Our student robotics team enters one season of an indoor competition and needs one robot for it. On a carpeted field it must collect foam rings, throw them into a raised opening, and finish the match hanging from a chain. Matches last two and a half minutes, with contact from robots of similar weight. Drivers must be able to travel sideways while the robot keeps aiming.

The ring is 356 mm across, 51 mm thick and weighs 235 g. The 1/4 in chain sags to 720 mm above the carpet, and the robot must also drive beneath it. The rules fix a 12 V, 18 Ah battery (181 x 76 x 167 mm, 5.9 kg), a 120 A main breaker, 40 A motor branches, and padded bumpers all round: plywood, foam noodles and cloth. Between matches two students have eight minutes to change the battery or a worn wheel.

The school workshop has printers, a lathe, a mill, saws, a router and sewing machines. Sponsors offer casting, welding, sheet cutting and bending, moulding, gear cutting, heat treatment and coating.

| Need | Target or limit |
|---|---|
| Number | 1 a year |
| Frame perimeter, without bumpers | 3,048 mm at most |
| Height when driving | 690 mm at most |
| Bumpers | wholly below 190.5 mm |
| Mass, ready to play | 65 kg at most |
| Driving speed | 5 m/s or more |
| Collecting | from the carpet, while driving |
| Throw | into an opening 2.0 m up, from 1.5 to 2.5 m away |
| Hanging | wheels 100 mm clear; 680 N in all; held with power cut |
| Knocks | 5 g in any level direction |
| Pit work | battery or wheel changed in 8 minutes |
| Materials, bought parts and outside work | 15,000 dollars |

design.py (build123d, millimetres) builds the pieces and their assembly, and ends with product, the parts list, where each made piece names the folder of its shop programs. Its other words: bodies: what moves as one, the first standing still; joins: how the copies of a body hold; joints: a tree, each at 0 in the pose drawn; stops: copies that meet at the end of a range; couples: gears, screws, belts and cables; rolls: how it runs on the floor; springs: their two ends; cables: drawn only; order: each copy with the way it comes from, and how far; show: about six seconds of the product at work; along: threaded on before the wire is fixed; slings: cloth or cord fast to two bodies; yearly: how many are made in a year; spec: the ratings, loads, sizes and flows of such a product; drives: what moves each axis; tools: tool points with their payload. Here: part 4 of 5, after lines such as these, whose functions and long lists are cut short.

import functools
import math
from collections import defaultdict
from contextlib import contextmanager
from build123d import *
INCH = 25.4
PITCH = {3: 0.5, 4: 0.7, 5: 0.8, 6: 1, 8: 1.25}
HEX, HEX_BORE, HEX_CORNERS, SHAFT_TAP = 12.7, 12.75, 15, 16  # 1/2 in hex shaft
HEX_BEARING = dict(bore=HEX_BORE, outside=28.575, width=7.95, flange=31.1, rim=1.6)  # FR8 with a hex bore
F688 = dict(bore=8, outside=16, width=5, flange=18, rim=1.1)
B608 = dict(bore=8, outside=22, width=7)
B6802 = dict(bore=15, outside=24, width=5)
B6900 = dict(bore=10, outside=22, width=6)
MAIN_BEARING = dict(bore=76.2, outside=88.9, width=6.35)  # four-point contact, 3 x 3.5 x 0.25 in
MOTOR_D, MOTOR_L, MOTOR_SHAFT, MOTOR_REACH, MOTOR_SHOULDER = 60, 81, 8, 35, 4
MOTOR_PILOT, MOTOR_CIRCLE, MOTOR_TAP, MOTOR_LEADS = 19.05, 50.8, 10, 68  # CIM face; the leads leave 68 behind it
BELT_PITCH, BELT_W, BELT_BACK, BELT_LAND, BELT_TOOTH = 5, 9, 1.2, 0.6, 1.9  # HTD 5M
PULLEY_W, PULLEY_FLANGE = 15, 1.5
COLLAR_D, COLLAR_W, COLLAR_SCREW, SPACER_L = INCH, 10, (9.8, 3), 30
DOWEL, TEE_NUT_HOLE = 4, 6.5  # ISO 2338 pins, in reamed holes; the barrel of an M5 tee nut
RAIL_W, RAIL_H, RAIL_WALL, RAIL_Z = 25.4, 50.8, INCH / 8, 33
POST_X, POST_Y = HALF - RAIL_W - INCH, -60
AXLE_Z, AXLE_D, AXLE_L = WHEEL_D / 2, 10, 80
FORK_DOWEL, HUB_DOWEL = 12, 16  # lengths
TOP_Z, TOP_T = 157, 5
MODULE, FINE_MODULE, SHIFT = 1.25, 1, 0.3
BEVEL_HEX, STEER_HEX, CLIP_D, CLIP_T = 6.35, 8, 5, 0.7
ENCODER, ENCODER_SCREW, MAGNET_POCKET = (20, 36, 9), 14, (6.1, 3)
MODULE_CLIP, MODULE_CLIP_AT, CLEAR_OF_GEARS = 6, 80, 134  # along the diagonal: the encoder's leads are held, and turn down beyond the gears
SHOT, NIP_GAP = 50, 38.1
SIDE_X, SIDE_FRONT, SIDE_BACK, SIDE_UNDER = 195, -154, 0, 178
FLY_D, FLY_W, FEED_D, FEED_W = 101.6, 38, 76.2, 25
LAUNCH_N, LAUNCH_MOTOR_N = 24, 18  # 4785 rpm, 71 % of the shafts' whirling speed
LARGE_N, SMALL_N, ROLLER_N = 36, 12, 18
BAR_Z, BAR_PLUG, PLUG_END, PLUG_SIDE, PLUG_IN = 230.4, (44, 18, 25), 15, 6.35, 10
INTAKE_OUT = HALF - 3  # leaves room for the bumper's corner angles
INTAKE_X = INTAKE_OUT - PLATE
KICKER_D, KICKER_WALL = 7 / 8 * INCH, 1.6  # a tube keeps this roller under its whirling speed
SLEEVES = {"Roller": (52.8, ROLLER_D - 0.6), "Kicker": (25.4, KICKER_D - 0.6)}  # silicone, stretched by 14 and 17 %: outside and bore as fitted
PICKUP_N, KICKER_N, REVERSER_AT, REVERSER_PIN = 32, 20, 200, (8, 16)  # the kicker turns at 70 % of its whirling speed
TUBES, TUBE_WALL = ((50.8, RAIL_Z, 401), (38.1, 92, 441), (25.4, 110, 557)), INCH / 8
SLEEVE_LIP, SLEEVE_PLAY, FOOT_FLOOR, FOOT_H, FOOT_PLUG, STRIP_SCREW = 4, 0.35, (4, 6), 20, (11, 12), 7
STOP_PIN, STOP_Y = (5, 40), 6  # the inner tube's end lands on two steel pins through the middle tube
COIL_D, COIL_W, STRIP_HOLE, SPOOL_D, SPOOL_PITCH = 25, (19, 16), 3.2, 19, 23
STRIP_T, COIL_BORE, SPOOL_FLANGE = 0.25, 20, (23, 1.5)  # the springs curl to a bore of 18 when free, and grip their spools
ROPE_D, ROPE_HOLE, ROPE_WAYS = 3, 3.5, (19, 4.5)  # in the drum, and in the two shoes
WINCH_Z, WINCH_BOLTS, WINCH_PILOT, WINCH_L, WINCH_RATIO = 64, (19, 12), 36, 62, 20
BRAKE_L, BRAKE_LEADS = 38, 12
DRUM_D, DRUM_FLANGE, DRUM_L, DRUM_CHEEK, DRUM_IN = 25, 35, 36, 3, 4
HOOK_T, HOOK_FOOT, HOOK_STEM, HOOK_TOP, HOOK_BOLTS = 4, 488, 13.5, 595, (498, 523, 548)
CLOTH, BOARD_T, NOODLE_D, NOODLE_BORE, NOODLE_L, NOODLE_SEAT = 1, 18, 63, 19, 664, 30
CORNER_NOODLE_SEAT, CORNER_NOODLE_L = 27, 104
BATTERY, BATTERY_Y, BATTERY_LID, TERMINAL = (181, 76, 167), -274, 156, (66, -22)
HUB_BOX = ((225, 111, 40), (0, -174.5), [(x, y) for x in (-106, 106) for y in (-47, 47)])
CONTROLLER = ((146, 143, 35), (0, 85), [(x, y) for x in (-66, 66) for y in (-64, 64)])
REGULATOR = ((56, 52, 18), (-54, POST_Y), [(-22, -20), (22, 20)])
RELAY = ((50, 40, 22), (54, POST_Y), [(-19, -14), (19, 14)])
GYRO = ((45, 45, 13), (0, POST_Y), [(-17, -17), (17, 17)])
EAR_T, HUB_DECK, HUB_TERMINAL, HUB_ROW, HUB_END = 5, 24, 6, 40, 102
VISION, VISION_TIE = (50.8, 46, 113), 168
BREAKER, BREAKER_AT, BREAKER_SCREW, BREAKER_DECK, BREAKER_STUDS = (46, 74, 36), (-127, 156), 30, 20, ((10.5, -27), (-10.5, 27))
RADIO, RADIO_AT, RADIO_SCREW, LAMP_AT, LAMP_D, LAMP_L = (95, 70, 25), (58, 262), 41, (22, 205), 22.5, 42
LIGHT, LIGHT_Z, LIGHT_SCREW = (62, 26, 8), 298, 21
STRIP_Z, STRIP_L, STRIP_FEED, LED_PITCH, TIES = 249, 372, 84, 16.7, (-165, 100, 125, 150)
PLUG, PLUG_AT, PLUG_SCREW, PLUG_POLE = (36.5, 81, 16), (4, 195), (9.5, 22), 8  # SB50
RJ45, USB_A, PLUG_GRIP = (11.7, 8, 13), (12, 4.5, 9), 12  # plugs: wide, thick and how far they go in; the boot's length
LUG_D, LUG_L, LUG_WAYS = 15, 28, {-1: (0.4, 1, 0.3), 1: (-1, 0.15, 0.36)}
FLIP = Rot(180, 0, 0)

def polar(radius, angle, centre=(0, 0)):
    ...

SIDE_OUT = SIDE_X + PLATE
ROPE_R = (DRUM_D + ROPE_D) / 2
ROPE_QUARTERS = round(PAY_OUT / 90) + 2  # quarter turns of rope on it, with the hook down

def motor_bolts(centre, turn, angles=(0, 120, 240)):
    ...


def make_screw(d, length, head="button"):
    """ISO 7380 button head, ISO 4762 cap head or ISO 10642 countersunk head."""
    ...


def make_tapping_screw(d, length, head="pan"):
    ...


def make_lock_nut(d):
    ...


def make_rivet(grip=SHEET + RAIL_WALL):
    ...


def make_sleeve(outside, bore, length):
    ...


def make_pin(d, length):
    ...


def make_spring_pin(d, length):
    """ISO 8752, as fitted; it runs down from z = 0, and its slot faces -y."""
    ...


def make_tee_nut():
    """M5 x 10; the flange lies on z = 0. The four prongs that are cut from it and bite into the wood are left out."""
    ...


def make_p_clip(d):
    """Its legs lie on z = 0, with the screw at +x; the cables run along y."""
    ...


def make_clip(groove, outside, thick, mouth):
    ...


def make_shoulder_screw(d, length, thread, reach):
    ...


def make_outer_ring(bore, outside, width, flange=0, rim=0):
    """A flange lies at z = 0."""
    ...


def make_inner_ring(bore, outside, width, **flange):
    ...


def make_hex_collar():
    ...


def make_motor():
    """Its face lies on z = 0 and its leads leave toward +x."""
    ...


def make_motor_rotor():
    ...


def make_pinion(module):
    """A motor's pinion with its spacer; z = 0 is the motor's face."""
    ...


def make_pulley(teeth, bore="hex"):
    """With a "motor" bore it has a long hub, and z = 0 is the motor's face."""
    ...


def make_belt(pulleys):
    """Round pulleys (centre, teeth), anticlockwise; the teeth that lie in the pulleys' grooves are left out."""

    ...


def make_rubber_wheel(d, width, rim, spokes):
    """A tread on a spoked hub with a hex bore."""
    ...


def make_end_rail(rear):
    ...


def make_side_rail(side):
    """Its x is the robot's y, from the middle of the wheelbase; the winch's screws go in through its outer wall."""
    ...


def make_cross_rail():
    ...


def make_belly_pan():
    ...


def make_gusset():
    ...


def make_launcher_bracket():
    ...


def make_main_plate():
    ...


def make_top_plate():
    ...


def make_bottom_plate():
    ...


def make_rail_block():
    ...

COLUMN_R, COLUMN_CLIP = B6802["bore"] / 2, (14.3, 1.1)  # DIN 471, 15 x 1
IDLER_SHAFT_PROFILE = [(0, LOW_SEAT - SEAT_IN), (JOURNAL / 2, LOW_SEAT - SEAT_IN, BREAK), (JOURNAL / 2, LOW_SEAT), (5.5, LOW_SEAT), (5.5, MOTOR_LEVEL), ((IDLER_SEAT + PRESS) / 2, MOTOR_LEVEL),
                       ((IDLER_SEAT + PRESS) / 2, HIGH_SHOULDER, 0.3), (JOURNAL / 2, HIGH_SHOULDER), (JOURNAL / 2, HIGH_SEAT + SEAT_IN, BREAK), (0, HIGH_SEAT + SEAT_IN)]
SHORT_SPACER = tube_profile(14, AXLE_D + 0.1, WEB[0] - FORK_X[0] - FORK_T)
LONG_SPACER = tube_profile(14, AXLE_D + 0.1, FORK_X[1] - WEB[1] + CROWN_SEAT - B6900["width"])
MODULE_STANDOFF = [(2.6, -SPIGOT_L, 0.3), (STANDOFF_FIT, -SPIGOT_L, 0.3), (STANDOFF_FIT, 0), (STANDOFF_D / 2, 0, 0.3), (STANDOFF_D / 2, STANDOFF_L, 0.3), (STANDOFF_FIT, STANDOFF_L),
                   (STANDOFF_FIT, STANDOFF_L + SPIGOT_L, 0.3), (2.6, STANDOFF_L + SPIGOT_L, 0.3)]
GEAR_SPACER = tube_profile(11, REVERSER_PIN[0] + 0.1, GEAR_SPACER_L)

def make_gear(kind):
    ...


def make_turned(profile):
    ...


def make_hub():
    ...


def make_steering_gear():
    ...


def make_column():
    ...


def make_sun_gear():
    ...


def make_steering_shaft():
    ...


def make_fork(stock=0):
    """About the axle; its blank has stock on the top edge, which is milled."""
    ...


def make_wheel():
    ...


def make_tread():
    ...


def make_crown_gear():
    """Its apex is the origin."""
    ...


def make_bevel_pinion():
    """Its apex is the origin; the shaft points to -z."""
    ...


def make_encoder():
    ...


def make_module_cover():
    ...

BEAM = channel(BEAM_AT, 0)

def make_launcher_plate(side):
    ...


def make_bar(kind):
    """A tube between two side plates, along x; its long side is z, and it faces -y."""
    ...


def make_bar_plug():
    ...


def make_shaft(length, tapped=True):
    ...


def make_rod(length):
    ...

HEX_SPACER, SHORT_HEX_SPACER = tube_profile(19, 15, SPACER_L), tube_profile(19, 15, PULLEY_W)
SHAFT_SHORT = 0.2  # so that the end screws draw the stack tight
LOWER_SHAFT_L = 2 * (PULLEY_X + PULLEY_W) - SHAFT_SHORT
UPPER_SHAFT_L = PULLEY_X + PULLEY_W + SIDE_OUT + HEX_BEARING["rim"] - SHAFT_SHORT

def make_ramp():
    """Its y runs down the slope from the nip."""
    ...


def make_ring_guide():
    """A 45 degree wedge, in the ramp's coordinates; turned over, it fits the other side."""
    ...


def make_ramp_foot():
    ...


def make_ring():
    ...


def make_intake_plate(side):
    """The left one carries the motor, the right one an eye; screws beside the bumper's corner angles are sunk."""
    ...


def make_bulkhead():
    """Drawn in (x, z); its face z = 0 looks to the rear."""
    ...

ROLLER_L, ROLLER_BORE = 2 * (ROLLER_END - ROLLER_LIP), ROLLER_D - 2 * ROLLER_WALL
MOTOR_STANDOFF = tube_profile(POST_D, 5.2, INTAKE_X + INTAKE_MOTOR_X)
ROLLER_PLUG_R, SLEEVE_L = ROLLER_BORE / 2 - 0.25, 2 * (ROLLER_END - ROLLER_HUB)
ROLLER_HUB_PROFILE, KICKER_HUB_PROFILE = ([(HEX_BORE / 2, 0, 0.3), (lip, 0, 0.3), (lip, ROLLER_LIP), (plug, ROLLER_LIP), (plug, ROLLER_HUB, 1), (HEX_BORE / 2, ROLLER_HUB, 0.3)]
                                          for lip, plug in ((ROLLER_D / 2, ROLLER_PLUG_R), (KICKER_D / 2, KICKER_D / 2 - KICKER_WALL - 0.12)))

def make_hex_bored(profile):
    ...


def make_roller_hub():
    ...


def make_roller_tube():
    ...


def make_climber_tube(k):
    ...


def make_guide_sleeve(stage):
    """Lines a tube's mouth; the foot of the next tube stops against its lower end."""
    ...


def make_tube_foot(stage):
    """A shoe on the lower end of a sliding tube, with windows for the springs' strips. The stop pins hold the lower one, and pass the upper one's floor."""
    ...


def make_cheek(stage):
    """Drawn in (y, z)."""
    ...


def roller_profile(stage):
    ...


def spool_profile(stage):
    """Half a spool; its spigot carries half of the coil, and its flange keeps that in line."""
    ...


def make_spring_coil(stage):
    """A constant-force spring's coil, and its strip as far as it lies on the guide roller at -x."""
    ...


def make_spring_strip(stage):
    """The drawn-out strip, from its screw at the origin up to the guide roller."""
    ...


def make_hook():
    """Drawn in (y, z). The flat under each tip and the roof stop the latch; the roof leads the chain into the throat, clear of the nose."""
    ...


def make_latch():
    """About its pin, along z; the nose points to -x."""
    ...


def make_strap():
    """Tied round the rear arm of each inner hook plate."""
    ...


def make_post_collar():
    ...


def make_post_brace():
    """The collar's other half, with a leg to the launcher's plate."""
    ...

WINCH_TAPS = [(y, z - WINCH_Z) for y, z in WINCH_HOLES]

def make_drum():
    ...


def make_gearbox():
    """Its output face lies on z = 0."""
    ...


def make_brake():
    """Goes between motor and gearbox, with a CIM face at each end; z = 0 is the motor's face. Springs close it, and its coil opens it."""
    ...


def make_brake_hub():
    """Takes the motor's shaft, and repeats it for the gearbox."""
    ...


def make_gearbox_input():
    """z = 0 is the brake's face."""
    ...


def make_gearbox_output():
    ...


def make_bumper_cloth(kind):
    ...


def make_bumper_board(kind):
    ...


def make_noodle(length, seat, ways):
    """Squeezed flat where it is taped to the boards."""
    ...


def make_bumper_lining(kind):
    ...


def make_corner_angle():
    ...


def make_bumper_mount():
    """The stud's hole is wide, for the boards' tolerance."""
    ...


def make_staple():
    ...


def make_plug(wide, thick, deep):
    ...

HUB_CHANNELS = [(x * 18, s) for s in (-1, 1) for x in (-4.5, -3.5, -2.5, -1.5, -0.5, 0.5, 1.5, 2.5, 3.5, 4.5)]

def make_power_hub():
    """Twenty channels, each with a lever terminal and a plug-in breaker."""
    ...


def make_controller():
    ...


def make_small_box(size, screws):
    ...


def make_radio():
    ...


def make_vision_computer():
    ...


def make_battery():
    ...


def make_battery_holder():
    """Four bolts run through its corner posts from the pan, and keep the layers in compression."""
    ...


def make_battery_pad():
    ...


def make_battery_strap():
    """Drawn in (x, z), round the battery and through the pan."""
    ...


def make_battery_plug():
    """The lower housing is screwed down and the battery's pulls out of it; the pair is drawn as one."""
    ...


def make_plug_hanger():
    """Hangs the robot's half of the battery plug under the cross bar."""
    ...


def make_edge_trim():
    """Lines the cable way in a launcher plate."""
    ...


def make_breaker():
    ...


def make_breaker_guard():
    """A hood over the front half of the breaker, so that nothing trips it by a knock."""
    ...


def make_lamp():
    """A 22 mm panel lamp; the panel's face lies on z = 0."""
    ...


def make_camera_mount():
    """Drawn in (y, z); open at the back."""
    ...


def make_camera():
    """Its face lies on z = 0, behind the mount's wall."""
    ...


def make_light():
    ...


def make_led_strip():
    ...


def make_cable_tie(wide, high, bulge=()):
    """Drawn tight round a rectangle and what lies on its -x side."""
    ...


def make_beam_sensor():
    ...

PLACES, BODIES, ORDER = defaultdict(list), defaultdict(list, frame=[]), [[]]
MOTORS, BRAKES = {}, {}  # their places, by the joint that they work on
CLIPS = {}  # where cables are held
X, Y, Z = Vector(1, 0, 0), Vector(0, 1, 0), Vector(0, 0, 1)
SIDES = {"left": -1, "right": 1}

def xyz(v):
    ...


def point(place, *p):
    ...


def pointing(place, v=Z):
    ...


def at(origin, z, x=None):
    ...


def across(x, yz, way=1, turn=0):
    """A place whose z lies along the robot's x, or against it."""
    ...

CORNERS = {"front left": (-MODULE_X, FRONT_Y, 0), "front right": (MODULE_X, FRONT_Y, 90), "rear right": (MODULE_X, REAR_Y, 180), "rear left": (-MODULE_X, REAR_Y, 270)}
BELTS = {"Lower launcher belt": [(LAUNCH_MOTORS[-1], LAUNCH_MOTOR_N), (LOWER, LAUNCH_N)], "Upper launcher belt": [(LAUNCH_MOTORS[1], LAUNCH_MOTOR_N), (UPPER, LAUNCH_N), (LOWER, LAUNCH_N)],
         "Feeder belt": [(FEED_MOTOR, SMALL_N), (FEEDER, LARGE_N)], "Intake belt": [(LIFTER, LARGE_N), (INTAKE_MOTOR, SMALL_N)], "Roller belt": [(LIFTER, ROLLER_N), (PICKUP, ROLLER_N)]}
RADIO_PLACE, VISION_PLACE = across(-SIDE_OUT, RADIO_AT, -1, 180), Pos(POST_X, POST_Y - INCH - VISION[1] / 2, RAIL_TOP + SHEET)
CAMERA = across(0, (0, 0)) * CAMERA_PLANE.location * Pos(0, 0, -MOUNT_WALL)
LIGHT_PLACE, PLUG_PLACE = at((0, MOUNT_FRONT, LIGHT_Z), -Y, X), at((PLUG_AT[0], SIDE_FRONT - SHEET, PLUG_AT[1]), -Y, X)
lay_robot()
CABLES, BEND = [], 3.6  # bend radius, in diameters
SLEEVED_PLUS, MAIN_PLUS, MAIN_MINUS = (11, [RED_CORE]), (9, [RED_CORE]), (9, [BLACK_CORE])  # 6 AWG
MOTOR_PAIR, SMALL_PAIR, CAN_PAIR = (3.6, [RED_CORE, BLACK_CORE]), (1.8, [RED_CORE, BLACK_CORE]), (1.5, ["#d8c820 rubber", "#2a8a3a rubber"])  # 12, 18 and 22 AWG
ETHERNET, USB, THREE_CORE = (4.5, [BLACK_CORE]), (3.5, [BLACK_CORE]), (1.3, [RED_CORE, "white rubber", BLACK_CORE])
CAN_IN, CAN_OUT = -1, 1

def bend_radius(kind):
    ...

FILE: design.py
def wire(kind, start, end, *corners):
    """Leaves each socket straight, and runs through the corners with round bends."""
    (d, cores), radius = kind, bend_radius(kind)
    points = [start.position, (start * Pos(0, 0, radius + 2)).position, *map(Vector, corners), (end * Pos(0, 0, radius + 2)).position, end.position]
    ways, beside = [(b - a).normalized() for a, b in zip(points, points[1:])], pointing(start, X)
    stations = [(points[0], ways[0], beside)]
    for corner, before, after in zip(points[1:], ways, ways[1:]):
        angle = before.get_angle(after)
        if angle > 4:
            axis, inward = Axis((0, 0, 0), before.cross(after)), (after - before * before.dot(after)).normalized() * radius
            centre = corner - before * radius * math.tan(math.radians(angle / 2)) + inward
            stations += [(centre - inward.rotate(axis, a), before.rotate(axis, a), beside.rotate(axis, a)) for a in (0, angle / 2, angle)]
            beside = stations[-1][2]
    stations.append((points[-1], ways[-1], beside))
    for k, finish in enumerate(cores):
        CABLES.append({"d": d, "finish": finish, "through": [["frame", xyz(p + side * d * (k - (len(cores) - 1) / 2)), xyz(way)] for p, way, side in stations]})


def rope(name, side):
    """Wound on the drum, then up through both shoes and the inner tube to an eye round the hook's lowest bolt."""
    post = Pos(side * POST_X, POST_Y) * Rot(0, 0, 90 - 90 * side)
    leaves = DRUM_IN + DRUM_L - DRUM_CHEEK - INCH - ROPE_D * (0.5 + ROPE_QUARTERS / 4)
    turns = [(f"{name} drum", (leaves - k * ROPE_D / 4, *polar(ROPE_R + 0.1, 90 * k, (0, WINCH_Z))), (0, *polar(1, 90 * k + 90))) for k in range(-ROPE_QUARTERS, 0)]
    rise = [("frame", (leaves, ROPE_R + 0.1, WINCH_Z), (0, 0, 1)), (f"{name} lift", (leaves / 2, 6, TUBES[1][1] - FOOT_FLOOR[0]), (0, -0.5, 0.9)),
            (f"{name} hook", (0, 0, TUBES[2][1] - FOOT_FLOOR[1]), (0, 0, 1)), (f"{name} hook", (0, 0, HOOK_BOLTS[0] - 2.5), (0, 0, 1))]
    CABLES.append({"d": ROPE_D, "finish": "#c8c8c0 plastic", "through": [[body, point(post, *p), xyz(pointing(post, Vector(way)))] for body, p, way in turns + rise]})


def on_top(box, x, y, sunk=0):
    size, centre, _ = box
    return Pos(centre[0] + x, centre[1] + y, RAIL_Z + size[2] - sunk)


def hub_socket(x, y):
    return on_top(HUB_BOX, x, y, HUB_BOX[0][2] - HUB_DECK - HUB_TERMINAL)


def outlet(k):
    x, s = HUB_CHANNELS[k]
    return hub_socket(x, s * HUB_ROW)


def fused_outlet(k):
    return hub_socket(-HUB_END, 10 * (k - 2))


def lead(joint, can=0):
    return MOTORS[joint] * at((MOTOR_D / 2 + 2, 7 * can, -MOTOR_LEADS), X, Y)


def encoder(corner, can=0):
    x, y, turn = CORNERS[corner]
    return Pos(x, y, TOP_Z + TOP_T) * Rot(0, 0, turn + 45) * at((ENCODER[0] / 2, 5 * can, 6), X, Y)


def terminal(side):
    return at((side * TERMINAL[0], BATTERY_Y + TERMINAL[1], RAIL_Z + BATTERY_LID + 12), LUG_WAYS[side])


def boot(piece, k):
    return PLACES[piece][k] * Pos(0, 0, PLUG_GRIP)


def pole(side, end):
    return PLUG_PLACE * at((side * PLUG_POLE, end * PLUG[1] / 2, PLUG[2] / 2 + 1), Y * end)


def stud(k):
    y, z = BREAKER_STUDS[k]
    return at((SIDE_OUT + BREAKER_DECK + 5, BREAKER_AT[0] + y + 5, BREAKER_AT[1] + z), Y)


def light(side, high):
    return LIGHT_PLACE * at((side * LIGHT[0] / 2, high, LIGHT[2] / 2), X * side, Y)


def beam(side):
    return across(side * SIDE_X, BEAM, -side, 180 - SHOT) * at((-18, 0, 4), -X, Y)


def brake(joint):
    return BRAKES[joint] * at((MOTOR_D / 2 + 2, 0, BRAKE_LEADS), X, Y)


def ahead(socket, reach=20, z=None):
    """A corner before a socket; with z, the one over it."""
    spot = (socket * Pos(0, 0, reach)).position
    return Vector(spot.X, spot.Y, z or spot.Z)


def held(clip, way, lane, before=14, after=14):
    """The corners on each side of a clip; lane is the cable's place in the bundle."""
    return [CLIPS[clip] + Vector(lane) + way * reach for reach in (-before, after)]


def trunk(name, start, dx, dz):
    """From a socket up to the height of the cross rails' clips, and rearward through both."""
    first, last = held(f"{name} front trunk", Y, (dx, 0, dz), 11)[0], held(f"{name} rear trunk", Y, (dx, 0, dz), after=22)[1]
    return [ahead(start, z=first.Z), first, last]


def off_module(corner, can=0):
    """From the encoder through the top plate's clip, over the standoff's screw, and out beyond the gears."""
    way, beside = pointing(encoder(corner)), pointing(encoder(corner), X)
    lane = beside * 1.2 * can + Z * (1.2 if can else -1.2)
    first, last = held(corner, way, lane, 12, 8)
    return [first, last, last + way * 10 + Z * 6, last + way * (CLEAR_OF_GEARS - MODULE_CLIP_AT - 8) + Z * 6 + beside * 3 * can]


def module_can(corner, first, second):
    """The CAN chain from one of a module's motors by its encoder to the other."""
    for can, socket in ((CAN_IN, lead(f"{corner} {first}", CAN_OUT)), (CAN_OUT, lead(f"{corner} {second}", CAN_IN))):
        way = off_module(corner, can)
        wire(CAN_PAIR, encoder(corner, can), socket, *way, (way[-1].X, way[-1].Y, socket.position.Z + 30), ahead(socket, 16))


def to_motor(start, joint, *corners):
    """A swerve motor's leads come down from the height of the last corner."""
    wire(MOTOR_PAIR, start, lead(joint), *corners, ahead(lead(joint), 17, Vector(corners[-1]).Z))


LAMP_SOCKET, CAMERA_SOCKET, STRIP_SOCKET = across(LAMP_L - SIDE_OUT, LAMP_AT), CAMERA * Pos(0, 0, -8) * FLIP, at((STRIP_FEED, SIDE_FRONT - 0.7, STRIP_Z + 5), Z, X)
RADIO_SUPPLY, VISION_SUPPLY = RADIO_PLACE * at((14, -RADIO[1] / 2, RADIO[2] / 2), -Y, X), VISION_PLACE * Pos(-14, 10, VISION[2])
for name, side in SIDES.items():
    rope(name, side)
# Battery, plug, main breaker and hub
wire(SLEEVED_PLUS, terminal(1), pole(1, 1), (4, -289, 223), (-22, -240, 275))
wire(MAIN_MINUS, terminal(-1), pole(-1, 1), (-40, -232, 221), (-28, -214, 271))
wire(MAIN_PLUS, pole(1, -1), stud(0), (70, -100, 120), (120, -60, 129), (226, -60, 129))
wire(MAIN_PLUS, stud(1), hub_socket(HUB_END, 20), (226, -60, 183), (150, -60, 183), (102, -154.5, 112))
wire(MAIN_MINUS, pole(-1, -1), hub_socket(HUB_END, -20))
# Motors and brakes
to_motor(outlet(0), "front left wheel", ahead(outlet(0), z=100))
to_motor(outlet(1), "front left steering", ahead(outlet(1), z=92), (-100, -186, 92))
to_motor(outlet(8), "front right wheel", ahead(outlet(8), z=92), (100, -186, 92))
to_motor(outlet(9), "front right steering", ahead(outlet(9), z=100))
to_motor(outlet(11), "rear left wheel", *trunk("left", outlet(11), 0, -4.2))
to_motor(outlet(12), "rear left steering", *trunk("left", outlet(12), 0, 0))
to_motor(outlet(17), "rear right wheel", *trunk("right", outlet(17), 0, 0))
to_motor(outlet(18), "rear right steering", *trunk("right", outlet(18), 0, -4.2))
for name, side, joint, front, rear in (("left", -1, "lower launcher", 3, 10), ("right", 1, "upper launcher", 6, 19)):
    wire(MOTOR_PAIR, outlet(front), lead(joint), ahead(outlet(front), z=110), (side * 132, -180, 110), *held(f"{name} riser", Z, (0, 0, 0), 70, 16), ahead(lead(joint), 17, 262))
    wire(MOTOR_PAIR, outlet(rear), lead(f"{name} drum"), ahead(outlet(rear), z=114), ahead(lead(f"{name} drum"), z=114))
    wire(SMALL_PAIR, on_top(RELAY, side * 14, 10), brake(f"{name} drum"), ahead(on_top(RELAY, side * 14, 10), z=108), (side * 100, -42, 108), ahead(brake(f"{name} drum"), z=108))
wire(MOTOR_PAIR, outlet(13), lead("intake"), *trunk("left", outlet(13), 0, 4.2), (-84, 8, 150), (-150, -60, 186), *held("radio", Y, (2, 0, 4), 36, 60), *held("intake", Y, (0, 0, 0), 30, 20), ahead(lead("intake"), 40))
wire(MOTOR_PAIR, outlet(16), lead("feeder"), *trunk("right", outlet(16), 0, 4.2), ahead(lead("feeder"), 17, 150))
# Small loads
for corner, k in (("front left", 2), ("front right", 7)):
    wire(SMALL_PAIR, encoder(corner), outlet(k), *off_module(corner), (SIDES[corner.split()[1]] * 140, -200, 118), ahead(outlet(k), z=118))
for name, side, k in (("left", -1, 14), ("right", 1, 15)):
    wire(SMALL_PAIR, outlet(k), encoder(f"rear {name}"), *trunk(name, outlet(k), -side * 5.5, 0), (side * 150, 12, 104), *off_module(f"rear {name}")[::-1])
wire(SMALL_PAIR, outlet(4), light(-1, -5), ahead(outlet(4), z=124), (-48, -200, 124), (-50, -166, 200), (-50, -166, 293))
wire(SMALL_PAIR, outlet(5), on_top(RELAY, -14, -10), ahead(outlet(5), z=104), (36, -120, 104), ahead(on_top(RELAY, -14, -10), z=104))
wire(SMALL_PAIR, fused_outlet(1), on_top(GYRO, 0, -12), ahead(fused_outlet(1), z=82), (-72, -160, 82), (0, -130, 106), ahead(on_top(GYRO, 0, -12), z=106))
wire(SMALL_PAIR, fused_outlet(2), on_top(CONTROLLER, -45, -55), *trunk("left", fused_outlet(2), -5.5, 0), ahead(on_top(CONTROLLER, -45, -55), z=93))
wire(SMALL_PAIR, fused_outlet(3), on_top(REGULATOR, -16, -10), ahead(fused_outlet(3), z=90), (-70, -120, 90), ahead(on_top(REGULATOR, -16, -10), z=90))
wire(SMALL_PAIR, on_top(REGULATOR, -16, 14), RADIO_SUPPLY, ahead(on_top(REGULATOR, -16, 14), z=130), (-170, -50, 181), *held("radio", Y, (5, 0, -1.5), 28), ahead(RADIO_SUPPLY, z=180))
wire(SMALL_PAIR, on_top(REGULATOR, 16, -4), VISION_SUPPLY, ahead(on_top(REGULATOR, 16, -4), z=120), (160, -68, 150), (260, -68, 150), (260, -98, 150), (260, -98, 210))
wire(SMALL_PAIR, on_top(CONTROLLER, -60, -35, 7), LAMP_SOCKET, ahead(on_top(CONTROLLER, -60, -35), z=110), ahead(LAMP_SOCKET, 30))
wire(SMALL_PAIR, on_top(CONTROLLER, 60, -35, 7), on_top(RELAY, 0, 12), ahead(on_top(CONTROLLER, 60, -35), z=93), *held("right rear trunk", -Y, (5.5, 0, 0), 20), (62, -42, 84), ahead(on_top(RELAY, 0, 12), 16))
# Data
wire(ETHERNET, boot("Ethernet plug", 0), boot("Ethernet plug", 1), (0, 29, 124), (-150, -56, 177), *held("radio", Y, (-0.5, 0, -4.5), 34), ahead(boot("Ethernet plug", 1), z=178))
wire(ETHERNET, boot("Ethernet plug", 2), boot("Ethernet plug", 3), ahead(boot("Ethernet plug", 2), z=182), *held("radio", -Y, (-4.5, 0, -1), after=44), (-60, -62, 184), (34, -132, 182), (48, -170, 200),
     (96, -164, 230), (212, -166, 232), (250, -140, 236))
wire(USB, CAMERA_SOCKET, boot("USB plug", 0), (0, -112, 306), (62, -116, 290), (96, -150, 264), (168, -162, 263), (208, -166, 250), (236, -160, 286), (280, -140, 286), (302, -120, 256))
wire(THREE_CORE, light(1, 0), STRIP_SOCKET, (46, -165, 294), (62, -160, 272), (84, -155, 268))
for name, side in SIDES.items():
    wire(THREE_CORE, on_top(CONTROLLER, side * 60, 0, 7), beam(side), (side * 60, 85, 104), (side * 130, -30, 128), *held(f"{name} riser", Z, (side * 3.2, 0, 0), 50), (side * 192, -8, 320))
# The CAN chain, from the controller to the hub's terminator
wire(CAN_PAIR, on_top(CONTROLLER, -45, -40), lead("rear left steering", CAN_IN), (-45, 45, 78), ahead(lead("rear left steering", CAN_IN), 12, 78))
module_can("rear left", "steering", "wheel")
wire(CAN_PAIR, lead("rear left wheel", CAN_OUT), lead("intake", CAN_IN), (-164, 14, 60), (-164, 8, 130), (-170, -48, 186), *held("radio", Y, (-2.5, 0, 5), 26, 60), *held("intake", Y, (-2.5, 0, 2), 30, 20),
     ahead(lead("intake", CAN_IN), 40))
wire(CAN_PAIR, lead("intake", CAN_OUT), lead("left drum", CAN_IN), ahead(lead("intake", CAN_OUT), 40), *held("intake", -Y, (-2.5, 0, -2), 20, 30), *held("radio", -Y, (-5.5, 0, 3), 60, 48), (-170, -70, 184),
     ahead(lead("left drum", CAN_IN), z=130))
wire(CAN_PAIR, lead("left drum", CAN_OUT), on_top(GYRO, -10, 8), ahead(lead("left drum", CAN_OUT), z=105), (-10, -52, 105))
wire(CAN_PAIR, on_top(GYRO, 10, 8), lead("rear right wheel", CAN_IN), (10, -52, 90), (20, 6, 90), ahead(lead("rear right wheel", CAN_IN), 12, 80))
module_can("rear right", "wheel", "steering")
wire(CAN_PAIR, lead("rear right steering", CAN_OUT), lead("right drum", CAN_IN), (164, 14, 60), (150, 8, 116), ahead(lead("right drum", CAN_IN), z=116))
wire(CAN_PAIR, lead("right drum", CAN_OUT), lead("feeder", CAN_IN), ahead(lead("right drum", CAN_OUT), z=130), ahead(lead("feeder", CAN_IN), 12, 170))
wire(CAN_PAIR, lead("feeder", CAN_OUT), lead("upper launcher", CAN_IN), ahead(lead("feeder", CAN_OUT), 24), *held("right riser", Z, (-3.2, 0, 0), 30), ahead(lead("upper launcher", CAN_IN), 12, 262))
wire(CAN_PAIR, lead("upper launcher", CAN_OUT), light(1, 8), (104, -80, 300), (56, -150, 306))
wire(CAN_PAIR, light(-1, 5), lead("lower launcher", CAN_IN), (-56, -150, 303), (-104, -80, 300))
wire(CAN_PAIR, lead("lower launcher", CAN_OUT), lead("front right steering", CAN_IN), ahead(lead("lower launcher", CAN_OUT), 12, 262), *held("left riser", -Z, (3.2, 0, 0), after=70), (-124, -174, 84),
     (124, -174, 84), ahead(lead("front right steering", CAN_IN), 12, 84))
module_can("front right", "steering", "wheel")
wire(CAN_PAIR, lead("front right wheel", CAN_OUT), lead("front left steering", CAN_IN), (160, -180, 48), (130, -177, 79), (-130, -177, 79), (-160, -180, 48))
module_can("front left", "steering", "wheel")
wire(CAN_PAIR, lead("front left wheel", CAN_OUT), fused_outlet(0), ahead(lead("front left wheel", CAN_OUT), 12, 76), ahead(fused_outlet(0), z=76))

if __name__ == "__main__":

    def each(piece, shape):
        return [place * shape for place in PLACES[piece]]

    assembly = Compound(children=[
        *each("Belly pan", make_belly_pan()),  # Belly pan
        *each("Front rail", make_end_rail(False)),  # Front rail
        *each("Rear rail", make_end_rail(True)),  # Rear rail
        *each("Left side rail", make_side_rail(-1)),  # Left side rail
        *each("Right side rail", make_side_rail(1)),  # Right side rail
        *each("Cross rail", make_cross_rail()),  # Cross rail
        *each("Gusset", make_gusset()),  # Gusset
        *each("Launcher bracket", make_launcher_bracket()),  # Launcher bracket
        *each("Rail block", make_rail_block()),  # Rail block
        *each("Main plate", make_main_plate()),  # Main plate
        *each("Top plate", make_top_plate()),  # Top plate
        *each("Bottom plate", make_bottom_plate()),  # Bottom plate
        *each("Fork", make_fork()),  # Fork
        *each("Hub", make_hub()),  # Hub
        *each("Wheel", make_wheel()),  # Wheel
        *each("Short axle spacer", make_turned(SHORT_SPACER)),  # Short axle spacer
        *each("Long axle spacer", make_turned(LONG_SPACER)),  # Long axle spacer
        *each("Module standoff", make_turned(MODULE_STANDOFF)),  # Module standoff
        *each("Steering gear", make_steering_gear()),  # Steering gear
        *each("Centre column", make_column()),  # Centre column
        *each("Idler shaft", make_turned(IDLER_SHAFT_PROFILE)),  # Idler shaft
        *each("Steering shaft", make_steering_shaft()),  # Steering shaft
        *each("Sun gear", make_sun_gear()),  # Sun gear
        *each("Drive gear", make_gear("drive")),  # Drive gear
        *each("Idler gear", make_gear("idler")),  # Idler gear
        *each("Planet gear", make_gear("planet")),  # Planet gear
        *each("Steering input gear", make_gear("steering")),  # Steering input gear
        *each("Pickup gear", make_gear("pickup")),  # Pickup gear
        *each("Kicker gear", make_gear("kicker")),  # Kicker gear
        *each("Reversing gear", make_gear("reverser")),  # Reversing gear
        *each("Gear spacer", make_turned(GEAR_SPACER)),  # Gear spacer
        *each("Module cover", make_module_cover()),  # Module cover
        *each("Left launcher plate", make_launcher_plate(-1)),  # Left launcher plate
        *each("Right launcher plate", make_launcher_plate(1)),  # Right launcher plate
        *each("Cross bar", make_bar("cross")),  # Cross bar
        *each("Ramp bar", make_bar("ramp")),  # Ramp bar
        *each("Rear bar", make_bar("rear")),  # Rear bar
        *each("Plug hanger", make_plug_hanger()),  # Plug hanger
        *each("Bar plug", make_bar_plug()),  # Bar plug
        *each("Ramp rod", make_rod(2 * SIDE_X)),  # Ramp rod
        *each("Lower shaft", make_shaft(LOWER_SHAFT_L)),  # Lower shaft
        *each("Upper shaft", make_shaft(UPPER_SHAFT_L)),  # Upper shaft
        *each("Intake shaft", make_shaft(2 * INTAKE_OUT, False)),  # Intake shaft
        *each("Hex spacer", make_turned(HEX_SPACER)),  # Hex spacer
        *each("Short hex spacer", make_turned(SHORT_HEX_SPACER)),  # Short hex spacer
        *each("Ramp", make_ramp()),  # Ramp
        *each("Ring guide", make_ring_guide()),  # Ring guide
        *each("Ramp foot", make_ramp_foot()),  # Ramp foot
        *each("Left intake plate", make_intake_plate(-1)),  # Left intake plate
        *each("Right intake plate", make_intake_plate(1)),  # Right intake plate
        *each("Intake bulkhead", make_bulkhead()),  # Intake bulkhead
        *each("Intake rod", make_rod(2 * INTAKE_X)),  # Intake rod
        *each("Motor standoff", make_turned(MOTOR_STANDOFF)),  # Motor standoff
        *each("Roller tube", make_roller_tube()),  # Roller tube
        *each("Roller hub", make_roller_hub()),  # Roller hub
        *each("Outer tube", make_climber_tube(0)),  # Outer tube
        *each("Middle tube", make_climber_tube(1)),  # Middle tube
        *each("Inner tube", make_climber_tube(2)),  # Inner tube
        *each("Lower sleeve", make_guide_sleeve(0)),  # Lower sleeve
        *each("Lower shoe", make_tube_foot(0)),  # Lower shoe
        *each("Lower cheek", make_cheek(0)),  # Lower cheek
        *each("Lower roller", make_turned(roller_profile(0))),  # Lower roller
        *each("Lower spool", make_turned(spool_profile(0))),  # Lower spool
        *each("Upper sleeve", make_guide_sleeve(1)),  # Upper sleeve
        *each("Upper shoe", make_tube_foot(1)),  # Upper shoe
        *each("Upper cheek", make_cheek(1)),  # Upper cheek
        *each("Upper roller", make_turned(roller_profile(1))),  # Upper roller
        *each("Upper spool", make_turned(spool_profile(1))),  # Upper spool
        *each("Hook", make_hook()),  # Hook
        *each("Latch", make_latch()),  # Latch
        *each("Post collar", make_post_collar()),  # Post collar
        *each("Post brace", make_post_brace()),  # Post brace
        *each("Drum", make_drum()),  # Drum
        *each("Front bumper board", make_bumper_board("front")),  # Front bumper board
        *each("Side bumper board", make_bumper_board("side")),  # Side bumper board
        *each("Rear bumper board", make_bumper_board("rear")),  # Rear bumper board
        *each("Front bumper cloth", make_bumper_cloth("front")),  # Front bumper cloth
        *each("Corner bumper cloth", make_bumper_cloth("corner")),  # Corner bumper cloth
        *each("Long bumper cloth", make_bumper_cloth("long")),  # Long bumper cloth
        *each("Plain bumper cloth", make_bumper_cloth("plain")),  # Plain bumper cloth
        *each("Front bumper lining", make_bumper_lining("front")),  # Front bumper lining
        *each("Side bumper lining", make_bumper_lining("side")),  # Side bumper lining
        *each("Rear bumper lining", make_bumper_lining("rear")),  # Rear bumper lining
        *each("Corner angle", make_corner_angle()),  # Corner angle
        *each("Bumper mount", make_bumper_mount()),  # Bumper mount
        *each("Battery holder", make_battery_holder()),  # Battery holder
        *each("Camera mount", make_camera_mount()),  # Camera mount
        *each("Breaker guard", make_breaker_guard()),  # Breaker guard
        *each("Motor", make_motor()),  # Motor
        *each("Motor rotor", make_motor_rotor()),  # Motor rotor
        *each("Drive pinion", make_pinion(MODULE)),  # Drive pinion
        *each("Steering pinion", make_pinion(FINE_MODULE)),  # Steering pinion
        *each("Crown gear", make_crown_gear()),  # Crown gear
        *each("Bevel pinion", make_bevel_pinion()),  # Bevel pinion
        *each("Tread", make_tread()),  # Tread
        *each("Main bearing outer ring", make_outer_ring(**MAIN_BEARING)),  # Main bearing outer ring
        *each("Main bearing inner ring", make_inner_ring(**MAIN_BEARING)),  # Main bearing inner ring
        *each("Flanged bearing outer ring", make_outer_ring(**F688)),  # Flanged bearing outer ring
        *each("Flanged bearing inner ring", make_inner_ring(**F688)),  # Flanged bearing inner ring
        *each("Bevel bearing outer ring", make_outer_ring(**B608)),  # Bevel bearing outer ring
        *each("Bevel bearing inner ring", make_inner_ring(**B608)),  # Bevel bearing inner ring
        *each("Column bearing outer ring", make_outer_ring(**B6802)),  # Column bearing outer ring
        *each("Column bearing inner ring", make_inner_ring(**B6802)),  # Column bearing inner ring
        *each("Wheel bearing outer ring", make_outer_ring(**B6900)),  # Wheel bearing outer ring
        *each("Wheel bearing inner ring", make_inner_ring(**B6900)),  # Wheel bearing inner ring
        *each("Hex bearing outer ring", make_outer_ring(**HEX_BEARING)),  # Hex bearing outer ring
        *each("Hex bearing inner ring", make_inner_ring(**HEX_BEARING)),  # Hex bearing inner ring
        *each("Axle bolt", make_shoulder_screw(AXLE_D, AXLE_L, 8, 13)),  # Axle bolt
        *each("Gear pin", make_shoulder_screw(*REVERSER_PIN, 6, 6)),  # Gear pin
        *each("E-clip", make_clip(CLIP_D, 11, CLIP_T, 4.1)),  # E-clip
        *each("Circlip", make_clip(COLUMN_CLIP[0], 18, 1, 2)),  # Circlip
        *each("Encoder magnet", make_pin(6, 3)),  # Encoder magnet
        *each("Steering encoder", make_encoder()),  # Steering encoder
        *each("Hex collar", make_hex_collar()),  # Hex collar
        *each("Launcher wheel", make_rubber_wheel(FLY_D, FLY_W, 33, 6)),  # Launcher wheel
        *each("Feed wheel", make_rubber_wheel(FEED_D, FEED_W, 33, 6)),  # Feed wheel
        *each("Kicker tube", make_sleeve(KICKER_D, KICKER_D - 2 * KICKER_WALL, ROLLER_L)),  # Kicker tube
        *each("Kicker hub", make_hex_bored(KICKER_HUB_PROFILE)),  # Kicker hub
        *each("Kicker sleeve", make_sleeve(*SLEEVES["Kicker"], SLEEVE_L)),  # Kicker sleeve
        *each("Edge trim", make_edge_trim()),  # Edge trim
        *each("Roller sleeve", make_sleeve(*SLEEVES["Roller"], SLEEVE_L)),  # Roller sleeve
        *each("Pulley 18", make_pulley(ROLLER_N)),  # Pulley 18
        *each("Pulley 24", make_pulley(LAUNCH_N)),  # Pulley 24
        *each("Pulley 36", make_pulley(LARGE_N)),  # Pulley 36
        *each("Motor pulley 12", make_pulley(SMALL_N, "motor")),  # Motor pulley 12
        *each("Motor pulley 18", make_pulley(LAUNCH_MOTOR_N, "motor")),  # Motor pulley 18
        *each("Idler pulley", make_pulley(LAUNCH_N, "bearing")),  # Idler pulley
        *each("Idler pulley race", make_inner_ring(HEX_BORE, 32, PULLEY_W)),  # Idler pulley race
        *each("Lower launcher belt", make_belt(BELTS["Lower launcher belt"])),  # Lower launcher belt
        *each("Upper launcher belt", make_belt(BELTS["Upper launcher belt"])),  # Upper launcher belt
        *each("Feeder belt", make_belt(BELTS["Feeder belt"])),  # Feeder belt
        *each("Intake belt", make_belt(BELTS["Intake belt"])),  # Intake belt
        *each("Roller belt", make_belt(BELTS["Roller belt"])),  # Roller belt
        *each("Winch gearbox", make_gearbox()),  # Winch gearbox
        *each("Winch gearbox input", make_gearbox_input()),  # Winch gearbox input
        *each("Winch gearbox output", make_gearbox_output()),  # Winch gearbox output
        *each("Winch brake", make_brake()),  # Winch brake

        *each("Winch brake hub", make_brake_hub()),  # Winch brake hub
        *each("Lower spring coil", make_spring_coil(0)),  # Lower spring coil
        *each("Lower spring strip", make_spring_strip(0)),  # Lower spring strip
        *each("Upper spring coil", make_spring_coil(1)),  # Upper spring coil
        *each("Upper spring strip", make_spring_strip(1)),  # Upper spring strip
        *each("Stop pin", make_spring_pin(*STOP_PIN)),  # Stop pin
        *each("Hook strap", make_strap()),  # Hook strap
        *each("Noodle", make_noodle(NOODLE_L, NOODLE_SEAT, [0])),  # Noodle
        *each("Corner noodle", make_noodle(CORNER_NOODLE_L, CORNER_NOODLE_SEAT, [90, 180])),  # Corner noodle
        *each("Staple", make_staple()),  # Staple
        *each("Battery", make_battery()),  # Battery
        *each("Battery pad", make_battery_pad()),  # Battery pad
        *each("Battery strap", make_battery_strap()),  # Battery strap
        *each("Battery plug", make_battery_plug()),  # Battery plug
        *each("Main breaker", make_breaker()),  # Main breaker
        *each("Power hub", make_power_hub()),  # Power hub
        *each("Controller", make_controller()),  # Controller
        *each("Regulator", make_small_box(REGULATOR[0], REGULATOR[2])),  # Regulator
        *each("Brake relay", make_small_box(RELAY[0], RELAY[2])),  # Brake relay
        *each("Gyro", make_small_box(GYRO[0], GYRO[2])),  # Gyro
        *each("Radio", make_radio()),  # Radio
        *each("Vision computer", make_vision_computer()),  # Vision computer
        *each("Ethernet plug", make_plug(*RJ45)),  # Ethernet plug
        *each("USB plug", make_plug(*USB_A)),  # USB plug
        *each("Camera", make_camera()),  # Camera
        *each("Light controller", make_light()),  # Light controller
        *each("LED strip", make_led_strip()),  # LED strip
        *each("Signal lamp", make_lamp()),  # Signal lamp
        *each("Lamp nut", make_sleeve(28, 22, 5)),  # Lamp nut
        *each("Beam emitter", make_beam_sensor()),  # Beam emitter
        *each("Beam receiver", make_beam_sensor()),  # Beam receiver
        *each("Bar tie", make_cable_tie(RAIL_W, RAIL_H, [(-RAIL_W / 2 - 2.5, STRIP_Z - BAR_Z + s * 5) for s in (1, -1)])),  # Bar tie
        *each("Post tie", make_cable_tie(2 * INCH + VISION[1], VISION[0])),  # Post tie
        *each("P-clip 6", make_p_clip(6)),  # P-clip 6
        *each("P-clip 10", make_p_clip(10)),  # P-clip 10
        *each("P-clip 16", make_p_clip(16)),  # P-clip 16
        *each("Ring", make_ring()),  # Ring
        *each("Rivet", make_rivet()),  # Rivet
        *each("Tee nut", make_tee_nut()),  # Tee nut
        *each("Dowel 4x12", make_pin(DOWEL, FORK_DOWEL)),  # Dowel 4x12
        *each("Dowel 4x16", make_pin(DOWEL, HUB_DOWEL)),  # Dowel 4x16
        *each("Washer M4", make_sleeve(12, 4.3, 1)),  # Washer M4
        *each("Washer M5", make_sleeve(10, 5.3, 1)),  # Washer M5
        *each("Washer M6", make_sleeve(18, 6.4, 1.6)),  # Washer M6
        *each("Button screw M3x8", make_screw(3, 8)),  # Button screw M3x8
        *each("Button screw M4x8", make_screw(4, 8)),  # Button screw M4x8
        *each("Button screw M4x10", make_screw(4, 10)),  # Button screw M4x10
        *each("Button screw M4x12", make_screw(4, 12)),  # Button screw M4x12
        *each("Button screw M4x16", make_screw(4, 16)),  # Button screw M4x16
        *each("Button screw M4x25", make_screw(4, 25)),  # Button screw M4x25
        *each("Button screw M4x40", make_screw(4, 40)),  # Button screw M4x40
        *each("Button screw M5x6", make_screw(5, 6)),  # Button screw M5x6
        *each("Button screw M5x8", make_screw(5, 8)),  # Button screw M5x8
        *each("Button screw M5x12", make_screw(5, 12)),  # Button screw M5x12
        *each("Button screw M5x16", make_screw(5, 16)),  # Button screw M5x16
        *each("Button screw M5x20", make_screw(5, 20)),  # Button screw M5x20
        *each("Button screw M5x40", make_screw(5, 40)),  # Button screw M5x40
        *each("Button screw M6x12", make_screw(6, 12)),  # Button screw M6x12
        *each("Cap screw M3x8", make_screw(3, 8, "cap")),  # Cap screw M3x8
        *each("Cap screw M3x12", make_screw(3, 12, "cap")),  # Cap screw M3x12
        *each("Cap screw M3x20", make_screw(3, 20, "cap")),  # Cap screw M3x20
        *each("Cap screw M4x25", make_screw(4, 25, "cap")),  # Cap screw M4x25
        *each("Cap screw M5x12", make_screw(5, 12, "cap")),  # Cap screw M5x12
        *each("Cap screw M5x16", make_screw(5, 16, "cap")),  # Cap screw M5x16
        *each("Cap screw M5x50", make_screw(5, 50, "cap")),  # Cap screw M5x50
        *each("Cap screw M5x55", make_screw(5, 55, "cap")),  # Cap screw M5x55
        *each("Cap screw M5x65", make_screw(5, 65, "cap")),  # Cap screw M5x65
        *each("Cap screw M5x100", make_screw(5, 100, "cap")),  # Cap screw M5x100
        *each("Flat screw M3x8", make_screw(3, 8, "flat")),  # Flat screw M3x8
        *each("Flat screw M5x16", make_screw(5, 16, "flat")),  # Flat screw M5x16
        *each("Flat screw M5x75", make_screw(5, 75, "flat")),  # Flat screw M5x75
        *each("Lock nut M4", make_lock_nut(4)),  # Lock nut M4
        *each("Lock nut M5", make_lock_nut(5)),  # Lock nut M5
        *each("Lock nut M8", make_lock_nut(8)),  # Lock nut M8
        *each("Tapping screw 2.9x13", make_tapping_screw(2.9, 13)),  # Tapping screw 2.9x13
        *each("Tapping screw 2.9x16", make_tapping_screw(2.9, 16)),  # Tapping screw 2.9x16
        *each("Tapping screw 4.2x16", make_tapping_screw(4.2, 16)),  # Tapping screw 4.2x16
        *each("Wood screw 4x16", make_tapping_screw(4, 16, "flat")),  # Wood screw 4x16
    ])

ALU, HARD_ALU, STEEL, ACETAL, PRINT = "aluminium 6061-T6", "aluminium 7075-T6", "alloy steel 42CrMo4", "acetal (POM)", "PETG"
BARE, ANODISED, BLACKENED, BLACK, DARK, ORANGE = "aluminium", "grey anodised aluminium", "blackened steel", "#1b1b1d paint", "#3b3d38 paint", "#e8380d paint"
BLACK_PLASTIC, ORANGE_PLASTIC, MAROON = "black plastic", "#f57a1a plastic", "#74202c fabric"
MOTOR = "brushless motor Falcon 500 with controller and encoder, 12 V, 6380 rpm, 4.69 N m stalled"
BRAKE = "spring-applied brake 1 N m, 12 V 11 W, in line, with CIM faces"
LOWER_SPRING, UPPER_SPRING = (f"constant-force spring {wide} x {STRIP_T}, free bore 18, {newtons} N" for wide, newtons in zip(COIL_W, (27, 22)))
GEARBOX = "planetary gearbox 20:1, 1/2 in hex output"
COLLAR_THREAD = {"male": False, "d": 3, "pitch": PITCH[3], "from": [COLLAR_SCREW[0], -0.5, COLLAR_W / 2], "to": [COLLAR_SCREW[0], -8, COLLAR_W / 2]}
IDLER_PULLEY = "idler pulley HTD 5M, 24 teeth, on a ball bearing with a 1/2 in hex bore"


def made(name, material, finish, **more):
    return {"folder": name.lower().replace(" ", "_"), "material": material, "finish": finish, **more}


def bought(name, material, finish, grams, **more):
    return {"bought": name, "material": material, "finish": finish, "grams": grams, **more}


def thread(d, centre, start, end, male=False):
    return {"male": male, "d": d, "pitch": PITCH.get(d, 1.5), "from": xyz((*centre, start)), "to": xyz((*centre, end))}


def belt(length):
    return bought(f"timing belt HTD 5M, 9 wide, endless, {length} long, {length // BELT_PITCH} teeth", "rubber", "black rubber", round(length * 0.031), flexible=True)


def fastener(name):
    """Screws, nuts, washers and dowels are named by their kind and size."""
    kind, _, size = name.rpartition(" ")
    standard = {"Button screw": "ISO7380", "Cap screw": "ISO4762", "Flat screw": "ISO10642", "Lock nut": "ISO10511", "Washer": "ISO7089", "Dowel": "ISO2338",
                "Tapping screw": "TAPPING", "Wood screw": "WOOD"}
    return {"bought": f"{standard[kind]} {size}"}


PIECES = {
    "Belly pan": made("Belly pan", ALU, BARE),
    "Front rail": made("Front rail", ALU, BARE),
    "Rear rail": made("Rear rail", ALU, BARE),
    "Left side rail": made("Left side rail", ALU, BARE),
    "Right side rail": made("Right side rail", ALU, BARE),
    "Cross rail": made("Cross rail", ALU, BARE),
    "Gusset": made("Gusset", ALU, BARE),
    "Launcher bracket": made("Launcher bracket", ALU, BARE),
    "Rail block": made("Rail block", ALU, BARE),
    "Main plate": made("Main plate", ALU, BARE),
    "Top plate": made("Top plate", ALU, BARE),
    "Bottom plate": made("Bottom plate", ALU, BARE),
    "Fork": made("Fork", ALU, BARE),
    "Hub": made("Hub", ALU, BARE),
    "Wheel": made("Wheel", ALU, BARE),
    "Short axle spacer": made("Short axle spacer", ALU, BARE),
    "Long axle spacer": made("Long axle spacer", ALU, BARE),
    "Module standoff": made("Module standoff", ALU, BARE),
    "Steering gear": made("Steering gear", HARD_ALU, ANODISED),
    "Centre column": made("Centre column", HARD_ALU, BARE),
    "Idler shaft": made("Idler shaft", STEEL, BLACKENED),
    "Steering shaft": made("Steering shaft", STEEL, BLACKENED),
    "Sun gear": made("Sun gear", STEEL, BLACKENED),
    "Drive gear": made("Drive gear", STEEL, BLACKENED),
    "Idler gear": made("Idler gear", STEEL, BLACKENED),
    "Planet gear": made("Planet gear", STEEL, BLACKENED),
    "Steering input gear": made("Steering input gear", HARD_ALU, BARE),
    "Pickup gear": made("Pickup gear", HARD_ALU, ANODISED),
    "Kicker gear": made("Kicker gear", HARD_ALU, ANODISED),
    "Reversing gear": made("Reversing gear", HARD_ALU, ANODISED),
    "Gear spacer": made("Gear spacer", ALU, BARE),
    "Module cover": made("Module cover", PRINT, "clear"),
    "Left launcher plate": made("Left launcher plate", ALU, DARK),
    "Right launcher plate": made("Right launcher plate", ALU, DARK),
    "Cross bar": made("Cross bar", ALU, BARE),
    "Ramp bar": made("Ramp bar", ALU, BARE),
    "Rear bar": made("Rear bar", ALU, DARK),
    "Plug hanger": made("Plug hanger", ALU, BARE),
    "Bar plug": made("Bar plug", ALU, BARE),
    "Ramp rod": made("Ramp rod", ALU, BARE),
    "Lower shaft": made("Lower shaft", STEEL, BLACKENED),
    "Upper shaft": made("Upper shaft", STEEL, BLACKENED),
    "Intake shaft": made("Intake shaft", HARD_ALU, BARE),
    "Hex spacer": made("Hex spacer", ACETAL, BLACK_PLASTIC),
    "Short hex spacer": made("Short hex spacer", ACETAL, BLACK_PLASTIC),
    "Ramp": made("Ramp", "PC", "#26262a plastic"),
    "Ring guide": made("Ring guide", PRINT, BLACK_PLASTIC),
    "Ramp foot": made("Ramp foot", PRINT, BLACK_PLASTIC),
    "Left intake plate": made("Left intake plate", ALU, BARE),
    "Right intake plate": made("Right intake plate", ALU, BARE),
    "Intake bulkhead": made("Intake bulkhead", ALU, BARE),
    "Intake rod": made("Intake rod", ALU, BARE),
    "Motor standoff": made("Motor standoff", ALU, BARE),
    "Roller tube": made("Roller tube", "PC", "clear"),
    "Roller hub": made("Roller hub", ACETAL, BLACK_PLASTIC),
    "Outer tube": made("Outer tube", ALU, ORANGE),
    "Middle tube": made("Middle tube", ALU, ORANGE),
    "Inner tube": made("Inner tube", ALU, ORANGE),
    "Lower sleeve": made("Lower sleeve", PRINT, BLACK_PLASTIC),
    "Lower shoe": made("Lower shoe", PRINT, BLACK_PLASTIC),
    "Lower cheek": made("Lower cheek", ALU, BLACK),
    "Lower roller": made("Lower roller", ACETAL, BLACK_PLASTIC),
    "Lower spool": made("Lower spool", ACETAL, BLACK_PLASTIC),
    "Upper sleeve": made("Upper sleeve", PRINT, BLACK_PLASTIC),
    "Upper shoe": made("Upper shoe", PRINT, BLACK_PLASTIC),
    "Upper cheek": made("Upper cheek", ALU, BLACK),
    "Upper roller": made("Upper roller", ACETAL, BLACK_PLASTIC),
    "Upper spool": made("Upper spool", ACETAL, BLACK_PLASTIC),
    "Hook": made("Hook", ALU, DARK),
    "Latch": made("Latch", PRINT, BLACK_PLASTIC),
    "Post collar": made("Post collar", PRINT, ORANGE_PLASTIC),
    "Post brace": made("Post brace", PRINT, BLACK_PLASTIC),
    "Drum": made("Drum", ALU, BARE),
    "Front bumper board": made("Front bumper board", "plywood", "plywood"),
    "Side bumper board": made("Side bumper board", "plywood", "plywood"),
    "Rear bumper board": made("Rear bumper board", "plywood", "plywood"),
    "Front bumper cloth": made("Front bumper cloth", "fabric", MAROON),
    "Corner bumper cloth": made("Corner bumper cloth", "fabric", MAROON),
    "Long bumper cloth": made("Long bumper cloth", "fabric", MAROON),
    "Plain bumper cloth": made("Plain bumper cloth", "fabric", MAROON),
    "Front bumper lining": made("Front bumper lining", "fabric", MAROON),
    "Side bumper lining": made("Side bumper lining", "fabric", MAROON),
    "Rear bumper lining": made("Rear bumper lining", "fabric", MAROON),
    "Corner angle": made("Corner angle", ALU, BARE),
    "Bumper mount": made("Bumper mount", ALU, BARE),
    "Battery holder": made("Battery holder", PRINT, ORANGE_PLASTIC),
    "Camera mount": made("Camera mount", PRINT, "#3a3c3a plastic"),
    "Breaker guard": made("Breaker guard", PRINT, "#d8261c plastic"),
    "Motor": bought(MOTOR, "aluminium", "#26272b paint", 455, threads=[thread(5, p, 0, -MOTOR_TAP) for p in motor_bolts((0, 0), 0, range(0, 360, 60))]),
    "Motor rotor": bought(MOTOR, "steel", "steel", 45, threads=[thread(4, (0, 0), MOTOR_REACH - 0.1, MOTOR_REACH - 10)]),
    "Drive pinion": bought("motor pinion, 14 teeth, module 1.25, hardened, with spacer", "steel", BLACKENED, 18),
    "Steering pinion": bought("motor pinion, 14 teeth, module 1, hardened, with spacer", "steel", BLACKENED, 14),
    "Crown gear": bought("straight bevel gear, 45 teeth, module 1.5, hardened, six bolt holes", "steel", BLACKENED, 135),
    "Bevel pinion": bought("straight bevel pinion shaft, 15 teeth, module 1.5, hardened, 1/4 in hex end", "steel", BLACKENED, 45),
    "Tread": bought("nitrile wheel tread 4 x 1.5 in", "rubber", "black rubber", 60),
    "Main bearing outer ring": bought("sealed four-point thin section bearing 76.2 x 88.9 x 6.35", "bearing steel", "steel", 30),
    "Main bearing inner ring": bought("sealed four-point thin section bearing 76.2 x 88.9 x 6.35", "bearing steel", "steel", 36),
    "Flanged bearing outer ring": bought("flanged ball bearing F688-2RS, 8 x 16 x 5", "bearing steel", "steel", 3),
    "Flanged bearing inner ring": bought("flanged ball bearing F688-2RS, 8 x 16 x 5", "bearing steel", "steel", 1.5),
    "Bevel bearing outer ring": bought("ball bearing 608-2RS, 8 x 22 x 7", "bearing steel", "steel", 8),
    "Bevel bearing inner ring": bought("ball bearing 608-2RS, 8 x 22 x 7", "bearing steel", "steel", 4),
    "Column bearing outer ring": bought("ball bearing 6802-2RS, 15 x 24 x 5", "bearing steel", "steel", 4),
    "Column bearing inner ring": bought("ball bearing 6802-2RS, 15 x 24 x 5", "bearing steel", "steel", 3),
    "Wheel bearing outer ring": bought("ball bearing 6900-2RS, 10 x 22 x 6", "bearing steel", "steel", 6),
    "Wheel bearing inner ring": bought("ball bearing 6900-2RS, 10 x 22 x 6", "bearing steel", "steel", 4),
    "Hex bearing outer ring": bought("flanged ball bearing FR8ZZ, 1/2 in hex bore", "bearing steel", "steel", 14),
    "Hex bearing inner ring": bought("flanged ball bearing FR8ZZ, 1/2 in hex bore", "bearing steel", "steel", 9),
    "Axle bolt": bought("shoulder screw 10 x 80, M8, ISO 7379, 12.9", "steel", BLACKENED, 62, threads=[thread(8, (0, 0), -AXLE_L, -AXLE_L - 13, True)]),
    "Gear pin": bought("short-thread shoulder screw 8 x 16, M6 x 6, 12.9", "steel", BLACKENED, 12.5, threads=[thread(6, (0, 0), -REVERSER_PIN[1], -REVERSER_PIN[1] - 6, True)]),
    "E-clip": {"bought": "DIN6799 5"},
    "Circlip": bought("shaft circlip DIN 471 15 x 1", "spring steel", BLACKENED, 0.7, flexible=True),
    "Encoder magnet": bought("encoder magnet 6 x 3, magnetised across its diameter", "steel", "chrome", 0.6),
    "Steering encoder": bought("absolute magnetic encoder board with CAN, 12 V 0.06 A, in its case", "ABS", BLACK_PLASTIC, 10),
    "Hex collar": bought("clamping shaft collar, 1/2 in hex", "aluminium", BLACK, 8, threads=[COLLAR_THREAD]),
    "Launcher wheel": bought("rubber wheel 4 x 1.5 in, 60 A, on a nylon hub with a 1/2 in hex bore", "rubber", "#333335 rubber", 230),
    "Feed wheel": bought("compliant wheel 3 x 1 in, 35 A, 1/2 in hex bore", "rubber", "black rubber", 60),
    "Kicker tube": made("Kicker tube", ALU, BARE),
    "Kicker hub": made("Kicker hub", ALU, BARE),
    "Kicker sleeve": bought("silicone grip tubing, free bore 3/4 in, blown on over a 7/8 in tube", "silicone", "black rubber", 85),
    "Edge trim": bought("grommet strip, rubber U-channel for 1/4 in plate, 220 long", "rubber", "black rubber", 4),
    "Roller sleeve": bought("silicone grip tubing, free bore 1.75 in, blown on over a 2 in tube", "silicone", "clear", 150),
    "Pulley 18": bought("timing pulley HTD 5M, 18 teeth, 9 mm belt, 1/2 in hex bore", "aluminium", BLACK, 20),
    "Pulley 24": bought("timing pulley HTD 5M, 24 teeth, 9 mm belt, 1/2 in hex bore", "aluminium", BLACK, 36),
    "Pulley 36": bought("timing pulley HTD 5M, 36 teeth, 9 mm belt, 1/2 in hex bore", "aluminium", BLACK, 70),
    "Motor pulley 12": bought("timing pulley HTD 5M, 12 teeth, 9 mm belt, motor spline bore", "aluminium", BLACK, 12),
    "Motor pulley 18": bought("timing pulley HTD 5M, 18 teeth, 9 mm belt, motor spline bore", "aluminium", BLACK, 25),
    "Idler pulley": bought(IDLER_PULLEY, "aluminium", BLACK, 30),
    "Idler pulley race": bought(IDLER_PULLEY, "bearing steel", "steel", 25),
    "Lower launcher belt": belt(335),
    "Upper launcher belt": belt(590),
    "Feeder belt": belt(400),
    "Intake belt": belt(250),
    "Roller belt": belt(285),
    "Winch gearbox": bought(GEARBOX, "aluminium", BLACK, 300, threads=[thread(5, p, 0, -14) for p in WINCH_TAPS]),
    "Winch gearbox input": bought(GEARBOX, "steel", "steel", 50),
    "Winch gearbox output": bought(GEARBOX, "steel", "steel", 110, threads=[thread(6, (0, 0), DRUM_IN + DRUM_L - SHAFT_SHORT, DRUM_IN + DRUM_L - 16)]),
    "Winch brake": bought(BRAKE, "steel", "zinc steel", 380),
    "Winch brake hub": bought(BRAKE, "steel", "steel", 70),
    "Lower spring coil": bought(LOWER_SPRING, "stainless spring steel 301", "bronze", 27),
    "Lower spring strip": bought(LOWER_SPRING, "stainless spring steel 301", "bronze", 12, flexible=True),
    "Upper spring coil": bought(UPPER_SPRING, "stainless spring steel 301", "bronze", 22),
    "Upper spring strip": bought(UPPER_SPRING, "stainless spring steel 301", "bronze", 11, flexible=True),
    "Stop pin": bought("slotted spring pin ISO 8752 5 x 40, heavy duty, 17.54 kN", "spring steel", BLACKENED, 3.7),
    "Hook strap": bought("red webbing strap 9 wide", "fabric", "#d01c34 plastic", 4),
    "Noodle": bought("pool noodle 2.5 in, cut to 664", "foam", "#8a2430 plastic", 55),
    "Corner noodle": bought("pool noodle 2.5 in, cut to 104", "foam", "#8a2430 plastic", 9),
    "Staple": bought("upholstery staple, 1/2 in crown, 5/16 in legs", "zinc steel", "zinc steel", 0.13),
    "Battery": bought("sealed lead-acid battery 12 V 18 Ah", "ABS", "#9aa0a0 plastic", 5900),
    "Battery pad": bought("self-adhesive foam tape 50 x 3, cut 140 long", "foam", "black rubber", 2),
    "Battery strap": bought("hook-and-loop cinch strap 25 wide", "fabric", ORANGE_PLASTIC, 20),
    "Battery plug": bought("pair of SB50 battery connectors, 120 A", "PC", "#8c8880 plastic", 90),
    "Main breaker": bought("main circuit breaker and switch 12 V 120 A", "bakelite", BLACK_PLASTIC, 125),
    "Power hub": bought("power distribution hub 12 V, 20 channels with plug-in breakers (14 of 40 A, 6 of 10 A), 4 with 10 A fuses, CAN", "ABS", BLACK_PLASTIC, 600),
    "Controller": bought("robot controller roboRIO 2, 12 V 5 W", "ABS", "#8e9296 plastic", 330),
    "Regulator": bought("voltage regulator module, 12 V 2 A and 5 V 5 A", "ABS", BLACK_PLASTIC, 50),
    "Brake relay": bought("relay module 12 V 10 A, 5 V control, with a varistor, in its case", "ABS", BLACK_PLASTIC, 45),
    "Gyro": bought("gyro and accelerometer module with CAN, 12 V 0.05 A", "ABS", BLACK_PLASTIC, 30),
    "Radio": bought("robot radio, Wi-Fi bridge 12 V 1 A", "ABS", "white plastic", 130),
    "Vision computer": bought("single-board vision computer 5 V 3 A, in a vented case", "ABS", "#1c1d1f plastic", 170),
    "Ethernet plug": bought("RJ45 plug with latch and boot", "PC", BLACK_PLASTIC, 3),
    "USB plug": bought("USB-A plug, moulded on its lead", "PC", BLACK_PLASTIC, 3),
    "Camera": bought("USB global-shutter camera module 5 V 0.2 A, M12 lens", "ABS", BLACK_PLASTIC, 25),
    "Light controller": bought("LED controller with CAN and eight LEDs, 12 V 1 A", "PC", "#e4f060 plastic", 20),
    "LED strip": bought("self-adhesive addressable LED strip 5 V 1.3 A", "PC", "#fff4a0 plastic", 10),
    "Signal lamp": bought("amber robot signal lamp 12 V 0.06 A, 22 mm", "PC", "#f09a10 plastic", 35, threads=[thread(22, (0, 0), 0, -LAMP_L, True)]),
